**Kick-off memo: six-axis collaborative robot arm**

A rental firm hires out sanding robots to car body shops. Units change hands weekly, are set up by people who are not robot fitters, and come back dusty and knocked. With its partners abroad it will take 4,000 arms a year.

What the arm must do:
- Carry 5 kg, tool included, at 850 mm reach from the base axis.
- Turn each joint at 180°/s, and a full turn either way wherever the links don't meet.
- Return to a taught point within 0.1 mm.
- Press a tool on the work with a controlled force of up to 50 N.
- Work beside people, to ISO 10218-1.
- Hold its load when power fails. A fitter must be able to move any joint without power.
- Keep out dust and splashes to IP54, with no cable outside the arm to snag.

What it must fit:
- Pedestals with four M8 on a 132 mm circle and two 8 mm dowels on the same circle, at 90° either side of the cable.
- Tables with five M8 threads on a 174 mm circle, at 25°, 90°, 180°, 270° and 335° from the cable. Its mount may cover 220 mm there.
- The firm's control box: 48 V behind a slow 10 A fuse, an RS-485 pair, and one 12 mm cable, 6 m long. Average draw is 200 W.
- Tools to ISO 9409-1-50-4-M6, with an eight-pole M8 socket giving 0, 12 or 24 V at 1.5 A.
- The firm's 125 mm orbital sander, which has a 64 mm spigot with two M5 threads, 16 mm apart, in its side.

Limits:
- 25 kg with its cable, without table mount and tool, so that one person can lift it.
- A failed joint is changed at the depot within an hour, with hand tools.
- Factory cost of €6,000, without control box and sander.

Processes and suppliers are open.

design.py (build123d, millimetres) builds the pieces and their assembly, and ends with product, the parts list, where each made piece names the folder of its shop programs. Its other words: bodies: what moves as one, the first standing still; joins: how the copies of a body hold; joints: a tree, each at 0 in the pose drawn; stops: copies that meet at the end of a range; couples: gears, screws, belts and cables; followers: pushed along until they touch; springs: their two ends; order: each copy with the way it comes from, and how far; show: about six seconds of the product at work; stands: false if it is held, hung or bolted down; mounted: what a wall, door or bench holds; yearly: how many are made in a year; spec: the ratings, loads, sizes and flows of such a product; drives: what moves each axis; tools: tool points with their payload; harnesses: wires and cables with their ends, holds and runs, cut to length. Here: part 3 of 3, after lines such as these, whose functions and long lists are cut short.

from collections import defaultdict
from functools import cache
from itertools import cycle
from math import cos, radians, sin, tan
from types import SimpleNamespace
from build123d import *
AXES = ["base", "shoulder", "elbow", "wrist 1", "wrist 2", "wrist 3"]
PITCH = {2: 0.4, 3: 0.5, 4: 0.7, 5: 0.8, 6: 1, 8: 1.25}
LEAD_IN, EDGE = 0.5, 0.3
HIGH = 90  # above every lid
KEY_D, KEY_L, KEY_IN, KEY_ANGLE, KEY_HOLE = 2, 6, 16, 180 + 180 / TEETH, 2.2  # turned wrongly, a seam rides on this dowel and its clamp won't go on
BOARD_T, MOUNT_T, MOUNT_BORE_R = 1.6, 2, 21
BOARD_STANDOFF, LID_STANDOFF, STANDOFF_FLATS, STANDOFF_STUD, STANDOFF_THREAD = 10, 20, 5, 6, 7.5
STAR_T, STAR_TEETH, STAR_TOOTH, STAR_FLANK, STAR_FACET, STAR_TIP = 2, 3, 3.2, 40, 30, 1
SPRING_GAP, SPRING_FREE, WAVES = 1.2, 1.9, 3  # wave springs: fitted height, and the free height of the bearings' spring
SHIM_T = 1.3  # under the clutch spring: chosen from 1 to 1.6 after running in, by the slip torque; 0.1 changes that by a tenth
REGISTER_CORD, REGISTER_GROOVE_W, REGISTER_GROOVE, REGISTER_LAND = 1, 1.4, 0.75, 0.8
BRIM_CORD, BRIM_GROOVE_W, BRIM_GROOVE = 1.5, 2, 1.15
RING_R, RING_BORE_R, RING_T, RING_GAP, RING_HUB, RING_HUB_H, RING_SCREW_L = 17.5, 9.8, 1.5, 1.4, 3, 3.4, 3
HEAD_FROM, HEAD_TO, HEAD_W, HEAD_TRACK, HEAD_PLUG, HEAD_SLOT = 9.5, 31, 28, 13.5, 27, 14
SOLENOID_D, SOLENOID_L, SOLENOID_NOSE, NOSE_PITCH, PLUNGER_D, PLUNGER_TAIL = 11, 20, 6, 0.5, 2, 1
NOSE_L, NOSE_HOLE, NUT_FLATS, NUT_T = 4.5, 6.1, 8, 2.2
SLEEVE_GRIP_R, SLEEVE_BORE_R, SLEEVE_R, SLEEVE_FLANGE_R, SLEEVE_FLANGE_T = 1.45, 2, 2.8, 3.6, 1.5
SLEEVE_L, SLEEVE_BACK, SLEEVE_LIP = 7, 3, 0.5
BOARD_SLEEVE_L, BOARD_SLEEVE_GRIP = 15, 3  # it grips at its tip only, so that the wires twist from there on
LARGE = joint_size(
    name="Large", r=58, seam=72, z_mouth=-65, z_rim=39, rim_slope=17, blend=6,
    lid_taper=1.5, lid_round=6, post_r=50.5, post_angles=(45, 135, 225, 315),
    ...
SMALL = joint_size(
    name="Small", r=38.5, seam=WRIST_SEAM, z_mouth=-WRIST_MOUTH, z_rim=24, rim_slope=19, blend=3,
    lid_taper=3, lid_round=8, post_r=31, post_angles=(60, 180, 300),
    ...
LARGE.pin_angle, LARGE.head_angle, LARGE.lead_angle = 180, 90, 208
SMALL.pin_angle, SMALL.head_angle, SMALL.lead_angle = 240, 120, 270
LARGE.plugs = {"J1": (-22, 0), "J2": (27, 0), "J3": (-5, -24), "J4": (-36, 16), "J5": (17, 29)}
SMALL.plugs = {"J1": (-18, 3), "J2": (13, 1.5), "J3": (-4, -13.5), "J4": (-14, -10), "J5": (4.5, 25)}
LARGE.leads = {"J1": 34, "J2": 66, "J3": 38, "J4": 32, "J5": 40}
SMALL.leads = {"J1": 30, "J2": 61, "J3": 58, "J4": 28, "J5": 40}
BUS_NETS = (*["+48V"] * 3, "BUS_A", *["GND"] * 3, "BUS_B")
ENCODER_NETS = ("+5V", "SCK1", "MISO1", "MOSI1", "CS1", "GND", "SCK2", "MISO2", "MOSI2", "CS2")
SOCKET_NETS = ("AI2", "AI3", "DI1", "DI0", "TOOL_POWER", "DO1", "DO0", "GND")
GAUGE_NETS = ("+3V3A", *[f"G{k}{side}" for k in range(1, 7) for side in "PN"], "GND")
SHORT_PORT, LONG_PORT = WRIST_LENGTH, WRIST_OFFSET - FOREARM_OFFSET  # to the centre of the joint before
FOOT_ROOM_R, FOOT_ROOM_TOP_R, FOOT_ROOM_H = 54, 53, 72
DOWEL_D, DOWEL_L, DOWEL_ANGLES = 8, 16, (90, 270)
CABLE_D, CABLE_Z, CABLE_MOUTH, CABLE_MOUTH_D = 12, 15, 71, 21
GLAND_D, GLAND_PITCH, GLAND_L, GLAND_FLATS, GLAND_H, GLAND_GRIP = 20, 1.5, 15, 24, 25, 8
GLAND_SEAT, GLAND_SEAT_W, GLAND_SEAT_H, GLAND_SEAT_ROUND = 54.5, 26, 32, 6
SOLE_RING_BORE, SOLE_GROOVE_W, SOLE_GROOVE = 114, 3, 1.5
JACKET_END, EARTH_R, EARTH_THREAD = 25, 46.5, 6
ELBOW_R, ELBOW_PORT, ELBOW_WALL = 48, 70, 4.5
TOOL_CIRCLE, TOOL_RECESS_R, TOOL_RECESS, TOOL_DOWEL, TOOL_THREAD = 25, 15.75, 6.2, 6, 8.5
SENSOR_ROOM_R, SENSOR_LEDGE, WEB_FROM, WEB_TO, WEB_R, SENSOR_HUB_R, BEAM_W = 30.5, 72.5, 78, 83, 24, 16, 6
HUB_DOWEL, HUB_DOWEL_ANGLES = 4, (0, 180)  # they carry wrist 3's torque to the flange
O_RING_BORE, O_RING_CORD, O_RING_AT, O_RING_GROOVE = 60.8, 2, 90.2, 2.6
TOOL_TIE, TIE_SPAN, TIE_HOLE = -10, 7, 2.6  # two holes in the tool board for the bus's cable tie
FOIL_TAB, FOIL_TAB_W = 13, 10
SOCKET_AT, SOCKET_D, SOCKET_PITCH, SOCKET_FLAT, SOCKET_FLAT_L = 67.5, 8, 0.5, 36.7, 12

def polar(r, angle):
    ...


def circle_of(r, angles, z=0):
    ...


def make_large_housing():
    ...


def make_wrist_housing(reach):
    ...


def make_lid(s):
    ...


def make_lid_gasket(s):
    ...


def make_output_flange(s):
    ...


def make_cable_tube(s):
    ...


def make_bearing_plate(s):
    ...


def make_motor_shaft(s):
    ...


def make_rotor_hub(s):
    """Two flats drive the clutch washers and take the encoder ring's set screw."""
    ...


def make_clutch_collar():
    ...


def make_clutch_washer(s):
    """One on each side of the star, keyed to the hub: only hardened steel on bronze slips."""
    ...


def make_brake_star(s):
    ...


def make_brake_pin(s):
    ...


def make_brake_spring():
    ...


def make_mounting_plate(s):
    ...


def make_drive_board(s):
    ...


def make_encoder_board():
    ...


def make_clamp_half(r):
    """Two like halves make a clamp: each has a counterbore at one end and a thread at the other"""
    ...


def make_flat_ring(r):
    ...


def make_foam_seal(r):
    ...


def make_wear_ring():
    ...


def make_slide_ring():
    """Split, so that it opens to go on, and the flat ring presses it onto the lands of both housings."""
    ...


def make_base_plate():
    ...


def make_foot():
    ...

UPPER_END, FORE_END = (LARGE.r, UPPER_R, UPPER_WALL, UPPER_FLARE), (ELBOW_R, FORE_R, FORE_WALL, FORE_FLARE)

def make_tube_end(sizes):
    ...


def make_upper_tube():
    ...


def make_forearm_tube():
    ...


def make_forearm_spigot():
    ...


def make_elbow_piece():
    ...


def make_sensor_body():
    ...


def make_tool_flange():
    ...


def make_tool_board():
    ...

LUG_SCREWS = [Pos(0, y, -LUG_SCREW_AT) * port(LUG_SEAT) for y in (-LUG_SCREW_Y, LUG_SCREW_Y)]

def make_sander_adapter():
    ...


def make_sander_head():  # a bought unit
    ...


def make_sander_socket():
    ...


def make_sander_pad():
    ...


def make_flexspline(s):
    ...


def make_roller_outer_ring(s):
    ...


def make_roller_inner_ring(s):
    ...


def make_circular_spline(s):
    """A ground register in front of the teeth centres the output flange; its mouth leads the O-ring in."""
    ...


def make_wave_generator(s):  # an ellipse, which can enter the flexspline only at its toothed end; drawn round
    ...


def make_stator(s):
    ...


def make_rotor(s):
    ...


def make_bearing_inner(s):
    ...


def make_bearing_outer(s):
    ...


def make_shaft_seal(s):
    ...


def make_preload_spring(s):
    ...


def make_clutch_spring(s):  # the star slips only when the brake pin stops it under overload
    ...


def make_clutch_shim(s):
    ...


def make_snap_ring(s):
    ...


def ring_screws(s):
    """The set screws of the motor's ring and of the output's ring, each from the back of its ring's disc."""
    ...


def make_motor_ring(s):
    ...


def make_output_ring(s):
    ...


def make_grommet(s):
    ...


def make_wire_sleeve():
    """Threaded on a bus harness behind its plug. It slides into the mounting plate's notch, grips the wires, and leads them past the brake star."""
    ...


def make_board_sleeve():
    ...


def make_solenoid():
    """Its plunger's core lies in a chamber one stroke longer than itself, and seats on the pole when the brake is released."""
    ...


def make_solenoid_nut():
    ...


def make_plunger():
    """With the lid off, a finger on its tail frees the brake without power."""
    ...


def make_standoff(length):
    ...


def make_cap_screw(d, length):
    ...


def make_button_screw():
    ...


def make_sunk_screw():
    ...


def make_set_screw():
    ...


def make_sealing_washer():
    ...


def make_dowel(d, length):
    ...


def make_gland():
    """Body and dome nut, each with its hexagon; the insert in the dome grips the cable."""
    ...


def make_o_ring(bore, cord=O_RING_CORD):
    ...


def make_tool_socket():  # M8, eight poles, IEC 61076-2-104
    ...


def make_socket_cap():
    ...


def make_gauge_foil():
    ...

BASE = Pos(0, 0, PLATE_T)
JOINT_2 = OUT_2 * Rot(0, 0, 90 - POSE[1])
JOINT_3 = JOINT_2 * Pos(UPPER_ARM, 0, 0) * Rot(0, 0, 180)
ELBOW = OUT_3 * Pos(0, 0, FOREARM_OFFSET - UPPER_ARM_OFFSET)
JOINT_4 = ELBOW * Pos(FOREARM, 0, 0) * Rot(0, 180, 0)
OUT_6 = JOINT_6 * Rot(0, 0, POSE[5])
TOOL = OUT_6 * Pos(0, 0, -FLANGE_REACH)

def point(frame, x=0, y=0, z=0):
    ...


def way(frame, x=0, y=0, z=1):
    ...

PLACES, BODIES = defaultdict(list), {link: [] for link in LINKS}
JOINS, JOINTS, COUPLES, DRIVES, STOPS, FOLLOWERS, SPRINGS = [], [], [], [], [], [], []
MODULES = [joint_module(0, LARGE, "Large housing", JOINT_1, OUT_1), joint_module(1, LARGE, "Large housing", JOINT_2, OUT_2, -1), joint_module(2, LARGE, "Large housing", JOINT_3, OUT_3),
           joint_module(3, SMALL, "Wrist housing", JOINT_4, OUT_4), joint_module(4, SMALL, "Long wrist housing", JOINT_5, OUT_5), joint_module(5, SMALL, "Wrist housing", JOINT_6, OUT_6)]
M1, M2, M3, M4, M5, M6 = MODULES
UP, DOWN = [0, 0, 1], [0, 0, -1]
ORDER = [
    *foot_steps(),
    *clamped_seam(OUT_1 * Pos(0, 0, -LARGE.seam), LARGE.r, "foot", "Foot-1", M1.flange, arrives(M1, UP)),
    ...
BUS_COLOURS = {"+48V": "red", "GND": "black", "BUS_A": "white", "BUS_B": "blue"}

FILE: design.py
TRUNK, SHORT_TRUNK, BRANCH = ((f"AWG{gauge} PTFE flex", "AWG26 PTFE flex") for gauge in (22, 24, 26))  # power and data wires
BUS_RISE = 22
SIGNAL_COLOURS = ("red", "black", "yellow", "green", "blue", "white", "brown", "grey", "orange", "violet")
SOCKET_COLOURS = ("white", "brown", "green", "yellow", "grey", "pink", "blue", "red")


def header(m, ref):
    return {"board": m.board, "ref": ref}


def arch(m, start, ref, rise):
    """Points over the drive board, from a notch or bore at start to a header; rise is the arch's height above the board."""
    end, top = m.s.plugs[ref], m.s.z_board + BOARD_T + rise
    return [point(m.frame, *start, top - 11), point(m.frame, (start[0] + end[0]) / 2, (start[1] + end[1]) / 2, top)]


def shaft_way(m, length):
    """From the header J1, through the board's sleeve, to the mouth of the cable tube; length is the free length from that sleeve on."""
    return [m.s.leads["J1"], arch(m, (0, 0), "J1", BUS_RISE)[1], "board sleeve", length, point(m.frame, z=m.s.z_face + 3)]


def port_way(m, sleeve="sleeve"):
    """From the port, through its window and the wire sleeve, to the header J2."""
    return [point(m.frame, m.s.way_r + 8, 0, m.s.z_star - 5.5), sleeve, m.s.leads["J2"], *arch(m, (m.s.way_r, 0), "J2", BUS_RISE)]


def sleeve_hold(m):
    return {"by": m.sleeve, "at": point(m.frame, m.s.way_r, 0, m.s.z_mount - SLEEVE_L / 2), "along": way(m.frame)}


def board_hold(m):
    return {"board sleeve": {"by": m.board_sleeve, "at": point(m.frame, z=m.s.z_board + BOARD_T + BOARD_SLEEVE_L - BOARD_SLEEVE_GRIP / 2), "along": way(m.frame)}}


def bus_wires(a, b, sizes, amps, plus="+48V"):
    """plus: the 48 V net's names at the two ends, where a fuse stands at one."""
    return [[plus if net == "+48V" else net, f"{a}.{k}", f"{b}.{k}", f"{sizes['BUS' in net]} {BUS_COLOURS[net]}", 0.05 if "BUS" in net else round(amps / 3, 2)] for k, net in enumerate(BUS_NETS, 1)]


def shaft_plug(m):
    return {**threaded(header(m, "J1")), "keyed": "a yellow label on the plug and on J1"}


def threaded(end):
    """An end whose crimped contacts are threaded through first, and then get their housing."""
    return {**end, "fitted_in_place": True}


def lead_set(name, after, ends, run, nets, size, colours, amps, **more):
    wires = [[net, f"a.{k}", f"b.{k}", f"{size} {colour}", amps] for k, (net, colour) in enumerate(zip(nets, cycle(colours)), 1)]
    return {"name": name, "after": after, "ends": dict(zip("ab", ends)), "runs": [["a", *run, "b"]], "wires": wires, **more}


def module_leads(m):
    s, f, title = m.s, m.frame, m.name.capitalize()
    notch, pin = polar(s.way_r, s.lead_angle), polar(s.pin_r - 3.5, s.pin_angle)
    bundle, bend = (2.1, 18) if s is LARGE else (1.1, 16)  # the motor's leads: their radius, and their length to the wall
    motor = {"on": m.stator, "by": "lead", "at": point(f, *polar(s.stator_r - 1.5, s.lead_angle), s.z_sleeve + bundle), "out": way(f, *polar(1, s.lead_angle), 0), "row": way(f, *polar(1, s.lead_angle + 90), 0), "pitch": 2.1}
    brake = {"on": m.solenoid, "by": "lead", "at": point(f, *pin, s.z_head + SOLENOID_L), "out": way(f), "row": way(f, *polar(1, s.pin_angle + 90), 0), "pitch": 1.5}
    # A dab of silicone holds the motor's leads to the wall, clear of the star.
    dab = {"by": "glue", "on": m.housing, "at": point(f, *polar(s.room_r + EDGE - bundle, s.lead_angle), s.z_star + STAR_T), "along": way(f), "after": m.stator}
    over_board = [point(f, *notch, s.z_board)] if s is LARGE else arch(m, notch, "J3", 20)
    return [lead_set(title + " motor", m.board, (motor, threaded(header(m, "J3"))), [bend, "dab", s.leads["J3"], *over_board], "UVW",
                     "AWG16 PTFE" if s is LARGE else "AWG24 PTFE", ("yellow", "green", "blue"), 10 if s is LARGE else 1.3, holds={"dab": dab}),
            lead_set(title + " brake", m.board, (brake, header(m, "J4")), [s.leads["J4"], arch(m, pin, "J4", 18)[1]], ("+48V", "BRAKE"), "AWG26 PTFE", SIGNAL_COLOURS, 0.13),
            lead_set(title + " encoders", m.board, ({"board": m.head, "ref": "J1"}, header(m, "J5")), [s.leads["J5"], *arch(m, polar(HEAD_PLUG, s.head_angle), "J5", 15)],
                     ENCODER_NETS, "AWG30 PTFE", SIGNAL_COLOURS, 0.03)]


def joint_link(name, shaft, ported, after, length, sizes, amps, between=()):
    """The bus from one joint's board, down its cable tube, where it takes the twist, and in at the next joint's port."""
    wires = bus_wires("a", "b", sizes, amps, "+48V" if shaft.s is LARGE else "FUSED>+48V")
    return {"name": name, "after": after, "ends": {"a": shaft_plug(shaft), "b": header(ported, "J2")}, "holds": {**board_hold(shaft), "sleeve": sleeve_hold(ported)},
            "runs": [["a", *shaft_way(shaft, length), *between, *port_way(ported), "b"]], "wires": wires}


def upper_arm_link(length):
    (start, *first), (end, *last) = port_way(M2, "first sleeve"), port_way(M3)
    return {"name": "Upper arm bus", "after": "@elbow joint", "ends": {"a": header(M2, "J2"), "b": header(M3, "J2")}, "holds": {"first sleeve": sleeve_hold(M2), "sleeve": sleeve_hold(M3)},
            "runs": [[*first, "a"], {"via": ["first sleeve", length, start, point(JOINT_2, HIGH), point(JOINT_3, HIGH), end, "sleeve"], "cover": "ties"}, [*last, "b"]],
            "wires": bus_wires("a", "b", TRUNK, 10)}


def base_cable():
    wires, grip = bus_wires("strip", "b", TRUNK, 10), GLAND_SEAT - GLAND_H + GLAND_GRIP / 2
    cores = [[net, str(k), str(k), BUS_COLOURS[net] + " 0.14 mm2" * ("BUS" in net), amps] for k, (net, *_, amps) in enumerate(wires, 1)] + [["PE", "9", "9", "green-yellow 1 mm2", 0]]
    return {"name": "Base cable", "after": "@base joint",
            "ends": {"box": {"by": "open", "at": [160, -28, CABLE_D / 2 + 1], "out": [-0.8, 0.55, 0.25]},  # it goes on for 6 m to the control box
                     "strip": {"by": "strip", "at": point(BASE, JACKET_END, 0, CABLE_Z), "along": [-1, 0, 0]},
                     "earth": {"on": "Earth screw-1", "by": "ring M4", "at": point(BASE, 0, EARTH_R, FOOT_ROOM_H), "out": [0.6, -0.8, 0], "row": DOWN, "after": "Earth screw-1"},
                     "b": shaft_plug(M1)},
            "holds": {"gland": {"by": "Cable gland-1", "at": point(BASE, grip, 0, CABLE_Z), "along": [1, 0, 0], "after": "Earth screw-1"}, **board_hold(M1)},
            "runs": [["box", 135, "gland", grip - JACKET_END, "strip"], ["b", *shaft_way(M1, 214), point(BASE, 6, 0, 26), "strip"],
                     ["strip", 90, point(BASE, 14, 12, 40), "earth"]],
            "cables": [{"kind": "9x0.34 screened robot cable", "d": CABLE_D, "from": "box", "to": "strip", "cores": cores}],
            "wires": [*wires, ["PE", "strip.9", "earth.1", "1 mm2 silicone green-yellow"]]}

def tool_leads():
    plug = lambda ref: {"board": "Tool board-1", "ref": ref}
    socket = {"on": "Tool socket-1", "by": "lead", "at": point(OUT_6, SOCKET_FLAT - 5, 0, -SOCKET_AT), "out": way(OUT_6, -1, 0, 0), "row": way(OUT_6, 0, 1, 0), "pitch": 0.9}
    foil = {"on": "Strain gauge foil-1", "by": "lead", "at": point(OUT_6, 0, 1 - FOIL_TAB, 0.3 - WEB_FROM), "out": way(OUT_6, 0, -0.9, 0.3), "row": way(OUT_6, 1, 0, 0), "pitch": 0.65}
    tie = {"tie": "Tool board-1", "at": point(OUT_6, TOOL_TIE, 0, BOARD_T + SLEEVE_BORE_R - SENSOR_LEDGE), "along": way(OUT_6, 1, 0, 0), "after": "Tool socket-1"}
    return [{"name": "Tool bus", "after": "@sensor", "ends": {"a": shaft_plug(M6), "b": {**plug("J1"), "after": "Tool socket-1"}},
             "holds": {**board_hold(M6), "tie": tie}, "runs": [["a", *shaft_way(M6, 125), "tie", 4, "b"]], "wires": bus_wires("a", "b", BRANCH, 0.9, "FUSED>INLET")},
            lead_set("Tool socket", "Tool socket-1", (socket, threaded(plug("J2"))), [18], SOCKET_NETS, "AWG26 PTFE", SOCKET_COLOURS, 1.5),
            lead_set("Strain gauges", "Tool board-1", (foil, plug("J3")), [20, point(OUT_6, 0, 3 - WEB_R, -SENSOR_LEDGE)], GAUGE_NETS, "AWG32 PTFE", SIGNAL_COLOURS, 0.02)]


HARNESSES = [
    base_cable(),
    joint_link("Shoulder bus", M2, M1, "@shoulder joint", 151, SHORT_TRUNK, 10),
    upper_arm_link(350),
    joint_link("Forearm bus", M3, M4, "@wrist 1 joint", 540, TRUNK, 4.8, [point(ELBOW, 16, 0, 16), point(ELBOW, HIGH), point(JOINT_4, HIGH)]),
    joint_link("Wrist 1 bus", M4, M5, "@wrist 2 joint", 146, BRANCH, 3.5),
    joint_link("Wrist 2 bus", M5, M6, "@wrist 3 joint", 117, BRANCH, 2.2),
    *tool_leads(), *[leads for m in MODULES for leads in module_leads(m)]]


# ================================================================ list of pieces
def made(name, material, finish, **more):
    return {name: {"folder": name.lower().replace(" ", "_"), "material": material, "finish": finish, **more}}


def bought(name, what, material, finish, grams, **more):
    return {name: {"bought": what, "material": material, "finish": finish, "grams": grams, **more}}


def thread(male, d, start, end, pitch=None):
    return {"male": male, "d": d, "pitch": pitch or PITCH[d], "from": list(start), "to": list(end)}


WROUGHT, BRIGHT, GREY, BLUE, BLACK = "aluminium 6061-T6", "aluminium", "#77787b paint", "#9cc6e2 plastic", "black rubber"
SOLENOID = "tubular push solenoid 11 x 20 with a tail, 12 V 1.5 W, 96 ohm; 3 N at 2.5 mm with a pulse of 0.38 A, 4 N seated with 0.08 A"
SANDER_UNIT, NONIUS = "electric orbital sanding head for robots, 125 mm pad", "absolute magnetic nonius encoder ring, 32 and 31 pole pairs, on a steel hub"


def joint_pieces(s, gear, motor, tube_bearing, grams):
    n, g = s.name, SimpleNamespace(**grams)
    spline_threads = [thread(False, s.screw, p, (*p[:2], s.z_spline)) for p in circle_of(s.output_circle, s.output_angles, s.z_gear)]
    motor_thread, output_thread = ([thread(False, 2, (r, 0, at.position.Z), (r + RING_HUB, 0, at.position.Z))] for r, at in zip((s.clutch_r, s.tube_r), ring_screws(s)))
    return {
        **made(f"{n} lid", "PC-ABS", BLUE), **made(f"{n} lid gasket", "foam", "dark grey foam"), **made(f"{n} flat ring", "rubber NBR", BLACK),
        **made(f"{n} output flange", "aluminium 7075-T6", BRIGHT), **made(f"{n} cable tube", WROUGHT, BRIGHT), **made(f"{n} bearing plate", WROUGHT, BRIGHT),
        **made(f"{n} motor shaft", "alloy steel 42CrMo4", "steel"), **made(f"{n} rotor hub", "aluminium 7075-T6", BRIGHT), **made(f"{n} brake star", "alloy steel 42CrMo4", "blackened steel"),
        **made(f"{n} mounting plate", "galvanised steel DX51D", "zinc steel"), **made(f"{n} drive board", "FR4", "green"), **made(f"{n} clutch washer", "phosphor bronze", "bronze"),
        **bought(f"{n} flexspline", gear, "alloy steel 42CrMo4", "steel", g.flexspline), **bought(f"{n} wave generator", gear, "bearing steel 100Cr6", "steel", g.cam),
        **bought(f"{n} circular spline", gear, "ductile iron", "blackened steel", g.spline, threads=spline_threads),
        **bought(f"{n} crossed roller outer ring", gear, "bearing steel 100Cr6", "steel", g.outer), **bought(f"{n} crossed roller inner ring", gear, "bearing steel 100Cr6", "steel", g.inner),
        **bought(f"{n} stator", motor, "electrical steel M270-35A", "copper", g.stator), **bought(f"{n} rotor", motor, "steel", "blackened steel", g.rotor),
        **{f"{n} bearing {side} ring": {"bought": f"BEARING {s.bearing}", "clearance": "C3"} for side in ("inner", "outer")},  # ISO 5753: both rings of the rear bearing are pressed
        f"{n} tube bearing inner ring": tube_bearing[0], f"{n} tube bearing outer ring": tube_bearing[1],
        f"{n} gear screw": {"bought": f"ISO4762 M{s.screw}x{s.gear_screw_l}"}, f"{n} output screw": {"bought": f"ISO4762 M{s.screw}x{s.output_screw_l}"},
        **bought(f"{n} shaft seal", f"radial shaft seal {2 * s.shaft_r:g} x {2 * s.seal_r:g} x {s.seal_w}", "rubber NBR", BLACK, g.seal),
        **bought(f"{n} preload wave spring", f"wave spring washer for a {s.bearing} bearing, {s.preload_sheet} thick, {SPRING_FREE} free", "spring steel", "steel", g.preload, flexible=True),
        **bought(f"{n} clutch wave spring", f"wave spring washer for a {2 * s.clutch_r} mm shaft, {s.clutch_sheet} thick, {s.clutch_free} free", "spring steel", "steel", g.clutch, flexible=True),
        **bought(f"{n} clutch shim", f"shim ring {2 * s.clutch_r} x {2 * s.shim_r:g} x {SHIM_T} to DIN 988", "steel", "steel", g.shim),
        f"{n} register O-ring": {"bought": f"ORING {s.register_seal_bore:g}x{REGISTER_CORD}"}, f"{n} brim O-ring": {"bought": f"ORING {s.brim_seal_bore:g}x{BRIM_CORD}"},
        **bought(f"{n} snap ring", f"retaining ring {2 * s.clutch_r} x {s.snap_t} to DIN 471", "spring steel", "blackened steel", g.seal, flexible=True),
        **bought(f"{n} motor encoder ring", f"{NONIUS} for {2 * s.clutch_r} mm", "stainless steel 430", "dark grey plastic", g.ring, threads=motor_thread),
        **bought(f"{n} output encoder ring", f"{NONIUS} for {2 * s.tube_r:g} mm", "stainless steel 430", "dark grey plastic", 12, threads=output_thread),
        **bought(f"{n} grommet", f"rubber cable bush for a {2 * s.tube_bore_r:g} mm bore", "rubber NBR", BLACK, g.bush)}


PIECES = {
    **made("Base plate", WROUGHT, BRIGHT), **made("Foot", WROUGHT, BRIGHT),
    **made("Large housing", "aluminium A380", GREY), **made("Wrist housing", "aluminium A380", GREY), **made("Long wrist housing", "aluminium A380", GREY),
    **made("Elbow piece", "aluminium A356", GREY), **made("Upper tube", WROUGHT, BRIGHT), **made("Upper tube end", WROUGHT, BRIGHT),
    **made("Forearm tube", WROUGHT, BRIGHT), **made("Forearm tube end", WROUGHT, BRIGHT), **made("Forearm spigot", WROUGHT, BRIGHT),
    **made("Large clamp half", "aluminium 7075-T6", BRIGHT), **made("Forearm clamp half", "aluminium 7075-T6", BRIGHT), **made("Forearm flat ring", "rubber NBR", BLACK),
    **made("Large foam seal", "foam", "dark grey foam"), **made("Forearm foam seal", "foam", "dark grey foam"),
    **made("Wear ring", "acetal (POM)", "black plastic"), **made("Slide ring", "PTFE", "white plastic", flexible=True),
    **made("Sensor body", "aluminium 7075-T6", BRIGHT), **made("Tool flange", "aluminium 7075-T6", BRIGHT), **made("Sander adapter", WROUGHT, "#1e1e21 anodised"),
    **made("Tool board", "FR4", "green"), **made("Encoder board", "FR4", "green"), **made("Brake pin", "alloy steel 42CrMo4", "steel"), **made("Brake spring", "spring steel", "steel"),
    **made("Large brake pin", "alloy steel 42CrMo4", "steel"), **made("Clutch collar", WROUGHT, BRIGHT), **made("Wire sleeve", "rubber NBR", BLACK),
    **joint_pieces(LARGE, "strain wave gear unit, size 25, hat type, 101:1, high-torque series for 140 Nm on average and 204 Nm repeated peak, with crossed roller bearing",
                   "frameless servo motor 85 x 16, 48 V, 1.7 Nm at 12 A rms, 0.15 ohm and 0.23 mH between lines", [{"bought": "BEARING 6803"}] * 2,
                   dict(flexspline=130, cam=140, spline=260, outer=480, inner=250, stator=520, rotor=100, seal=3, preload=1.8, clutch=2.6, shim=8, bush=0.4, ring=17)),
    **joint_pieces(SMALL, "strain wave gear unit, size 14, hat type, 101:1, high-torque series for 14 Nm on average and 36 Nm repeated peak, with crossed roller bearing",
                   "frameless servo motor 50 x 10, 48 V, 0.35 Nm at 2.6 A rms, 1.8 ohm and 1 mH between lines",
                   [{"bought": "thin ball bearing 6701-2Z, 12 x 18 x 4", "material": "bearing steel 100Cr6", "finish": "steel", "grams": grams} for grams in (1, 1.8)],
                   dict(flexspline=40, cam=35, spline=63, outer=185, inner=80, stator=125, rotor=26, seal=1.5, preload=0.5, clutch=0.6, shim=3.3, bush=0.2, ring=12)),
    **bought("Brake solenoid", SOLENOID, "steel", "zinc steel", 11, threads=[thread(True, SOLENOID_NOSE, (0, 0, 0), (0, 0, -NOSE_L), NOSE_PITCH)]),
    **bought("Solenoid nut", "thin panel nut M6 x 0.5", "steel", "zinc steel", 0.5, threads=[thread(False, SOLENOID_NOSE, (0, 0, 0), (0, 0, NUT_T), NOSE_PITCH)]),
    **bought("Sealing washer", "nylon sealing washer 3 x 6 x 0.5", "PA6", "white plastic", 0.02),
    **bought("Solenoid plunger", SOLENOID, "steel", "steel", 2),
    **{name: {"bought": f"hexagon standoff M3 x {length}, male and female", "material": "brass C360", "finish": "nickel", "grams": 0.17 * length,
              "threads": [thread(True, 3, (0, 0, 0), (0, 0, -STANDOFF_STUD)), thread(False, 3, (0, 0, length), (0, 0, length - STANDOFF_THREAD))]}
       for name, length in (("Board standoff", BOARD_STANDOFF), ("Lid standoff", LID_STANDOFF))},
    **bought("Countersunk screw", "countersunk Torx screw M3 x 8 to ISO 14581", "steel", "zinc steel", 0.5, threads=[thread(True, 3, (0, 0, -1.3), (0, 0, -8))]),
    **bought("Cable gland", "cable gland M20 x 1.5, long thread, 24 across flats, for cables of 7 to 13, with strain relief and face seal", "PA6", "black plastic", 11, threads=[thread(True, GLAND_D, (0, 0, 0), (0, 0, -GLAND_L), GLAND_PITCH)]),
    **bought("Board sleeve", "tapered sleeved rubber grommet, bore 4 to 2.9 mm, for 1.6 mm sheet", "rubber NBR", BLACK, 0.3),
    "Button screw": {"bought": "ISO7380 M3x8", "finish": "stainless steel"},
    **bought("Tool socket", "M8 panel connector, 8 poles, 30 V 1.5 A, with seal and leads", "brass C360", "nickel", 5, threads=[thread(True, SOCKET_D, (0, 0, 0), (0, 0, -5), SOCKET_PITCH), thread(True, SOCKET_D, (0, 0, 1.5), (0, 0, 8), 1)]),
    **bought("Socket cap", "sealing cap M8 x 1 for a panel connector", "brass C360", "nickel", 2, threads=[thread(False, SOCKET_D, (0, 0, 1.5), (0, 0, 8.2), 1)]),
    **bought("Strain gauge foil", "strain gauge foil with six full bridges of 1000 ohm, matched to aluminium, and leads", "PET", "#b8762a plastic", 0.3),
    **bought("Sander head", SANDER_UNIT, "aluminium A380", "#26272b paint", 1050,
             threads=[thread(False, 5, point(p, z=-20), point(p, z=-33)) for p in LUG_SCREWS]),
    **bought("Sander pad", SANDER_UNIT, "PA6", "#74b3a2 plastic", 130), **bought("Sander socket", SANDER_UNIT, "brass C360", "nickel", 15),
    **{name: {"bought": size} for name, size in {
        "Ring set screw": "ISO4026 M2x3", "Seam dowel": "ISO2338 2x6", "Board screw": "ISO4762 M2x5", "Encoder screw": "ISO4762 M2x4", "Clamp screw": "ISO4762 M5x16", "Foot bolt": "ISO4762 M8x25", "Earth screw": "ISO4762 M4x6", "Sensor screw": "ISO4762 M4x10",
        "Tool screw": "ISO4762 M6x16", "Sander screw": "ISO4762 M5x30", "Foot dowel": "ISO2338 8x16", "Tool dowel": "ISO2338 6x12", "Sensor dowel": "ISO2338 4x8",
        "Flange O-ring": f"ORING {O_RING_BORE}x{O_RING_CORD}", "Sole O-ring": f"ORING {SOLE_RING_BORE}x{O_RING_CORD}"}.items()}}


SANDING = [(2, -13, -24, -43, 6, 0, 0.6), (24, -20, -26, -41, 25, -45, 0.7), (28, -1, 7, -13, 28, -90, 0.5),
           (-2, 13, 17, -10, 3, -135, 0.7), (-29, 0, 6, -26, -17, -180, 0.7), (-45, 13, 35, -6, -24, -120, 0.6),
           (-11, 31, 50, 21, -3, -40, 0.8), (34, 9, 36, 19, 33, 40, 0.8), (22, 37, 30, 46, -58, 185, 1.3), (0, 0, 0, 0, 0, 0, 1.7)]


def copies(piece, shape):
    return [at * shape for at in PLACES[piece]]


if __name__ == "__main__":
    assembly = Compound(children=[
        *copies("Base plate", make_base_plate()),  # Base plate
        *copies("Foot", make_foot()),  # Foot
        *copies("Large housing", make_large_housing()),  # Large housing
        *copies("Wrist housing", make_wrist_housing(SHORT_PORT)),  # Wrist housing
        *copies("Long wrist housing", make_wrist_housing(LONG_PORT)),  # Long wrist housing
        *copies("Upper tube", make_upper_tube()),  # Upper tube
        *copies("Upper tube end", make_tube_end(UPPER_END)),  # Upper tube end
        *copies("Elbow piece", make_elbow_piece()),  # Elbow piece
        *copies("Forearm tube end", make_tube_end(FORE_END)),  # Forearm tube end
        *copies("Forearm tube", make_forearm_tube()),  # Forearm tube
        *copies("Forearm spigot", make_forearm_spigot()),  # Forearm spigot
        *copies("Large clamp half", make_clamp_half(LARGE.r)),  # Large clamp half
        *copies("Large foam seal", make_foam_seal(LARGE.r)),  # Large foam seal
        *copies("Large flat ring", make_flat_ring(LARGE.r)),  # Large flat ring
        *copies("Forearm clamp half", make_clamp_half(ELBOW_R)),  # Forearm clamp half
        *copies("Forearm foam seal", make_foam_seal(ELBOW_R)),  # Forearm foam seal
        *copies("Forearm flat ring", make_flat_ring(ELBOW_R)),  # Forearm flat ring
        *copies("Small flat ring", make_flat_ring(SMALL.r)),  # Small flat ring
        *copies("Wear ring", make_wear_ring()),  # Wear ring
        *copies("Slide ring", make_slide_ring()),  # Slide ring
        *copies("Large lid", make_lid(LARGE)),  # Large lid
        *copies("Large lid gasket", make_lid_gasket(LARGE)),  # Large lid gasket
        *copies("Large output flange", make_output_flange(LARGE)),  # Large output flange
        *copies("Large cable tube", make_cable_tube(LARGE)),  # Large cable tube
        *copies("Large bearing plate", make_bearing_plate(LARGE)),  # Large bearing plate
        *copies("Large motor shaft", make_motor_shaft(LARGE)),  # Large motor shaft
        *copies("Large rotor hub", make_rotor_hub(LARGE)),  # Large rotor hub
        *copies("Large brake star", make_brake_star(LARGE)),  # Large brake star
        *copies("Large mounting plate", make_mounting_plate(LARGE)),  # Large mounting plate
        *copies("Large drive board", make_drive_board(LARGE)),  # Large drive board
        *copies("Large stator", make_stator(LARGE)),  # Large stator
        *copies("Large rotor", make_rotor(LARGE)),  # Large rotor
        *copies("Large wave generator", make_wave_generator(LARGE)),  # Large wave generator
        *copies("Large flexspline", make_flexspline(LARGE)),  # Large flexspline
        *copies("Large circular spline", make_circular_spline(LARGE)),  # Large circular spline
        *copies("Large crossed roller outer ring", make_roller_outer_ring(LARGE)),  # Large crossed roller outer ring
        *copies("Large crossed roller inner ring", make_roller_inner_ring(LARGE)),  # Large crossed roller inner ring
        *copies("Large bearing inner ring", make_bearing_inner(LARGE)),  # Large bearing inner ring
        *copies("Large bearing outer ring", make_bearing_outer(LARGE)),  # Large bearing outer ring
        *copies("Large shaft seal", make_shaft_seal(LARGE)),  # Large shaft seal
        *copies("Large preload wave spring", make_preload_spring(LARGE)),  # Large preload wave spring
        *copies("Large clutch wave spring", make_clutch_spring(LARGE)),  # Large clutch wave spring
        *copies("Large clutch washer", make_clutch_washer(LARGE)),  # Large clutch washer
        *copies("Large tube bearing inner ring", make_bearing_inner(LARGE.tube_bearing)),  # Large tube bearing inner ring
        *copies("Large tube bearing outer ring", make_bearing_outer(LARGE.tube_bearing)),  # Large tube bearing outer ring
        *copies("Large clutch shim", make_clutch_shim(LARGE)),  # Large clutch shim
        *copies("Large register O-ring", make_o_ring(LARGE.register_seal_bore, REGISTER_CORD)),  # Large register O-ring
        *copies("Large brim O-ring", make_o_ring(LARGE.brim_seal_bore, BRIM_CORD)),  # Large brim O-ring
        *copies("Large snap ring", make_snap_ring(LARGE)),  # Large snap ring
        *copies("Large motor encoder ring", make_motor_ring(LARGE)),  # Large motor encoder ring
        *copies("Large output encoder ring", make_output_ring(LARGE)),  # Large output encoder ring
        *copies("Large grommet", make_grommet(LARGE)),  # Large grommet
        *copies("Large gear screw", make_cap_screw(LARGE.screw, LARGE.gear_screw_l)),  # Large gear screw
        *copies("Large output screw", make_cap_screw(LARGE.screw, LARGE.output_screw_l)),  # Large output screw
        *copies("Small lid", make_lid(SMALL)),  # Small lid
        *copies("Small lid gasket", make_lid_gasket(SMALL)),  # Small lid gasket
        *copies("Small output flange", make_output_flange(SMALL)),  # Small output flange
        *copies("Small cable tube", make_cable_tube(SMALL)),  # Small cable tube
        *copies("Small bearing plate", make_bearing_plate(SMALL)),  # Small bearing plate
        *copies("Small motor shaft", make_motor_shaft(SMALL)),  # Small motor shaft
        *copies("Small rotor hub", make_rotor_hub(SMALL)),  # Small rotor hub
        *copies("Small brake star", make_brake_star(SMALL)),  # Small brake star
        *copies("Small mounting plate", make_mounting_plate(SMALL)),  # Small mounting plate
        *copies("Small drive board", make_drive_board(SMALL)),  # Small drive board
        *copies("Small stator", make_stator(SMALL)),  # Small stator
        *copies("Small rotor", make_rotor(SMALL)),  # Small rotor
        *copies("Small wave generator", make_wave_generator(SMALL)),  # Small wave generator
        *copies("Small flexspline", make_flexspline(SMALL)),  # Small flexspline
        *copies("Small circular spline", make_circular_spline(SMALL)),  # Small circular spline
        *copies("Small crossed roller outer ring", make_roller_outer_ring(SMALL)),  # Small crossed roller outer ring
        *copies("Small crossed roller inner ring", make_roller_inner_ring(SMALL)),  # Small crossed roller inner ring
        *copies("Small bearing inner ring", make_bearing_inner(SMALL)),  # Small bearing inner ring
        *copies("Small bearing outer ring", make_bearing_outer(SMALL)),  # Small bearing outer ring
        *copies("Small shaft seal", make_shaft_seal(SMALL)),  # Small shaft seal
        *copies("Small preload wave spring", make_preload_spring(SMALL)),  # Small preload wave spring
        *copies("Small clutch wave spring", make_clutch_spring(SMALL)),  # Small clutch wave spring
        *copies("Small clutch washer", make_clutch_washer(SMALL)),  # Small clutch washer
        *copies("Small tube bearing inner ring", make_bearing_inner(SMALL.tube_bearing)),  # Small tube bearing inner ring
        *copies("Small tube bearing outer ring", make_bearing_outer(SMALL.tube_bearing)),  # Small tube bearing outer ring
        *copies("Small clutch shim", make_clutch_shim(SMALL)),  # Small clutch shim
        *copies("Small register O-ring", make_o_ring(SMALL.register_seal_bore, REGISTER_CORD)),  # Small register O-ring
        *copies("Small brim O-ring", make_o_ring(SMALL.brim_seal_bore, BRIM_CORD)),  # Small brim O-ring
        *copies("Small snap ring", make_snap_ring(SMALL)),  # Small snap ring
        *copies("Small motor encoder ring", make_motor_ring(SMALL)),  # Small motor encoder ring
        *copies("Small output encoder ring", make_output_ring(SMALL)),  # Small output encoder ring
        *copies("Small grommet", make_grommet(SMALL)),  # Small grommet
        *copies("Small gear screw", make_cap_screw(SMALL.screw, SMALL.gear_screw_l)),  # Small gear screw
        *copies("Small output screw", make_cap_screw(SMALL.screw, SMALL.output_screw_l)),  # Small output screw
        *copies("Encoder board", make_encoder_board()),  # Encoder board
        *copies("Clutch collar", make_clutch_collar()),  # Clutch collar
        *copies("Large brake pin", make_brake_pin(LARGE)),  # Large brake pin
        *copies("Brake pin", make_brake_pin(SMALL)),  # Brake pin
        *copies("Brake spring", make_brake_spring()),  # Brake spring
        *copies("Brake solenoid", make_solenoid()),  # Brake solenoid
        *copies("Solenoid plunger", make_plunger()),  # Solenoid plunger
        *copies("Solenoid nut", make_solenoid_nut()),  # Solenoid nut
        *copies("Sealing washer", make_sealing_washer()),  # Sealing washer
        *copies("Wire sleeve", make_wire_sleeve()),  # Wire sleeve
        *copies("Board sleeve", make_board_sleeve()),  # Board sleeve
        *copies("Board standoff", make_standoff(BOARD_STANDOFF)),  # Board standoff
        *copies("Lid standoff", make_standoff(LID_STANDOFF)),  # Lid standoff
        *copies("Sensor body", make_sensor_body()),  # Sensor body
        *copies("Tool flange", make_tool_flange()),  # Tool flange
        *copies("Tool board", make_tool_board()),  # Tool board
        *copies("Strain gauge foil", make_gauge_foil()),  # Strain gauge foil
        *copies("Tool socket", make_tool_socket()),  # Tool socket
        *copies("Socket cap", make_socket_cap()),  # Socket cap
        *copies("Flange O-ring", make_o_ring(O_RING_BORE)),  # Flange O-ring
        *copies("Sole O-ring", make_o_ring(SOLE_RING_BORE)),  # Sole O-ring
        *copies("Sander adapter", make_sander_adapter()),  # Sander adapter
        *copies("Sander head", make_sander_head()),  # Sander head
        *copies("Sander pad", make_sander_pad()),  # Sander pad
        *copies("Sander socket", make_sander_socket()),  # Sander socket
        *copies("Cable gland", make_gland()),  # Cable gland
        *copies("Button screw", make_button_screw()),  # Button screw
        *copies("Countersunk screw", make_sunk_screw()),  # Countersunk screw
        *copies("Board screw", make_cap_screw(2, 5)),  # Board screw
        *copies("Encoder screw", make_cap_screw(2, 4)),  # Encoder screw
        *copies("Clamp screw", make_cap_screw(5, 16)),  # Clamp screw
        *copies("Foot bolt", make_cap_screw(8, 25)),  # Foot bolt
        *copies("Earth screw", make_cap_screw(4, 6)),  # Earth screw
        *copies("Sensor screw", make_cap_screw(4, 10)),  # Sensor screw
        *copies("Tool screw", make_cap_screw(6, 16)),  # Tool screw
        *copies("Sander screw", make_cap_screw(5, 30)),  # Sander screw
        *copies("Foot dowel", make_dowel(DOWEL_D, DOWEL_L)),  # Foot dowel
        *copies("Sensor dowel", make_dowel(HUB_DOWEL, 2 * HUB_DOWEL)),  # Sensor dowel
        *copies("Tool dowel", make_dowel(TOOL_DOWEL, 2 * TOOL_DOWEL)),  # Tool dowel
        *copies("Seam dowel", make_dowel(KEY_D, KEY_L)),  # Seam dowel
        *copies("Ring set screw", make_set_screw()),  # Ring set screw
    ])

product = {
    "name": "Six-axis collaborative robot arm, 5 kg, 850 mm",
    "yearly": 4000,
    "pieces": PIECES,
    "bodies": BODIES,
    "joins": JOINS,
    "joints": JOINTS,
    "couples": COUPLES,
    "drives": DRIVES,
    "stops": STOPS,
    "followers": FOLLOWERS,
    "springs": SPRINGS,
    "tools": [{"on": "Tool flange-1", "at": point(TOOL), "payload_kg": 5}],
    "harnesses": HARNESSES,
    "order": ORDER,
    "stands": False,
    "mounted": ["Base plate-1"],
    "show": [{"move": dict(zip(AXES, angles)), "seconds": seconds} for *angles, seconds in SANDING],
    "spec": {"grams": 20600 + 950 + 1500,  # the arm with its 6 m cable; the plate and the sander are estimated
             "volts": 48, "watts": 200, "ip": 54, "mates": [["Tool flange-1", "PCD 50"], ["Foot-1", "PCD 132"]]},
}
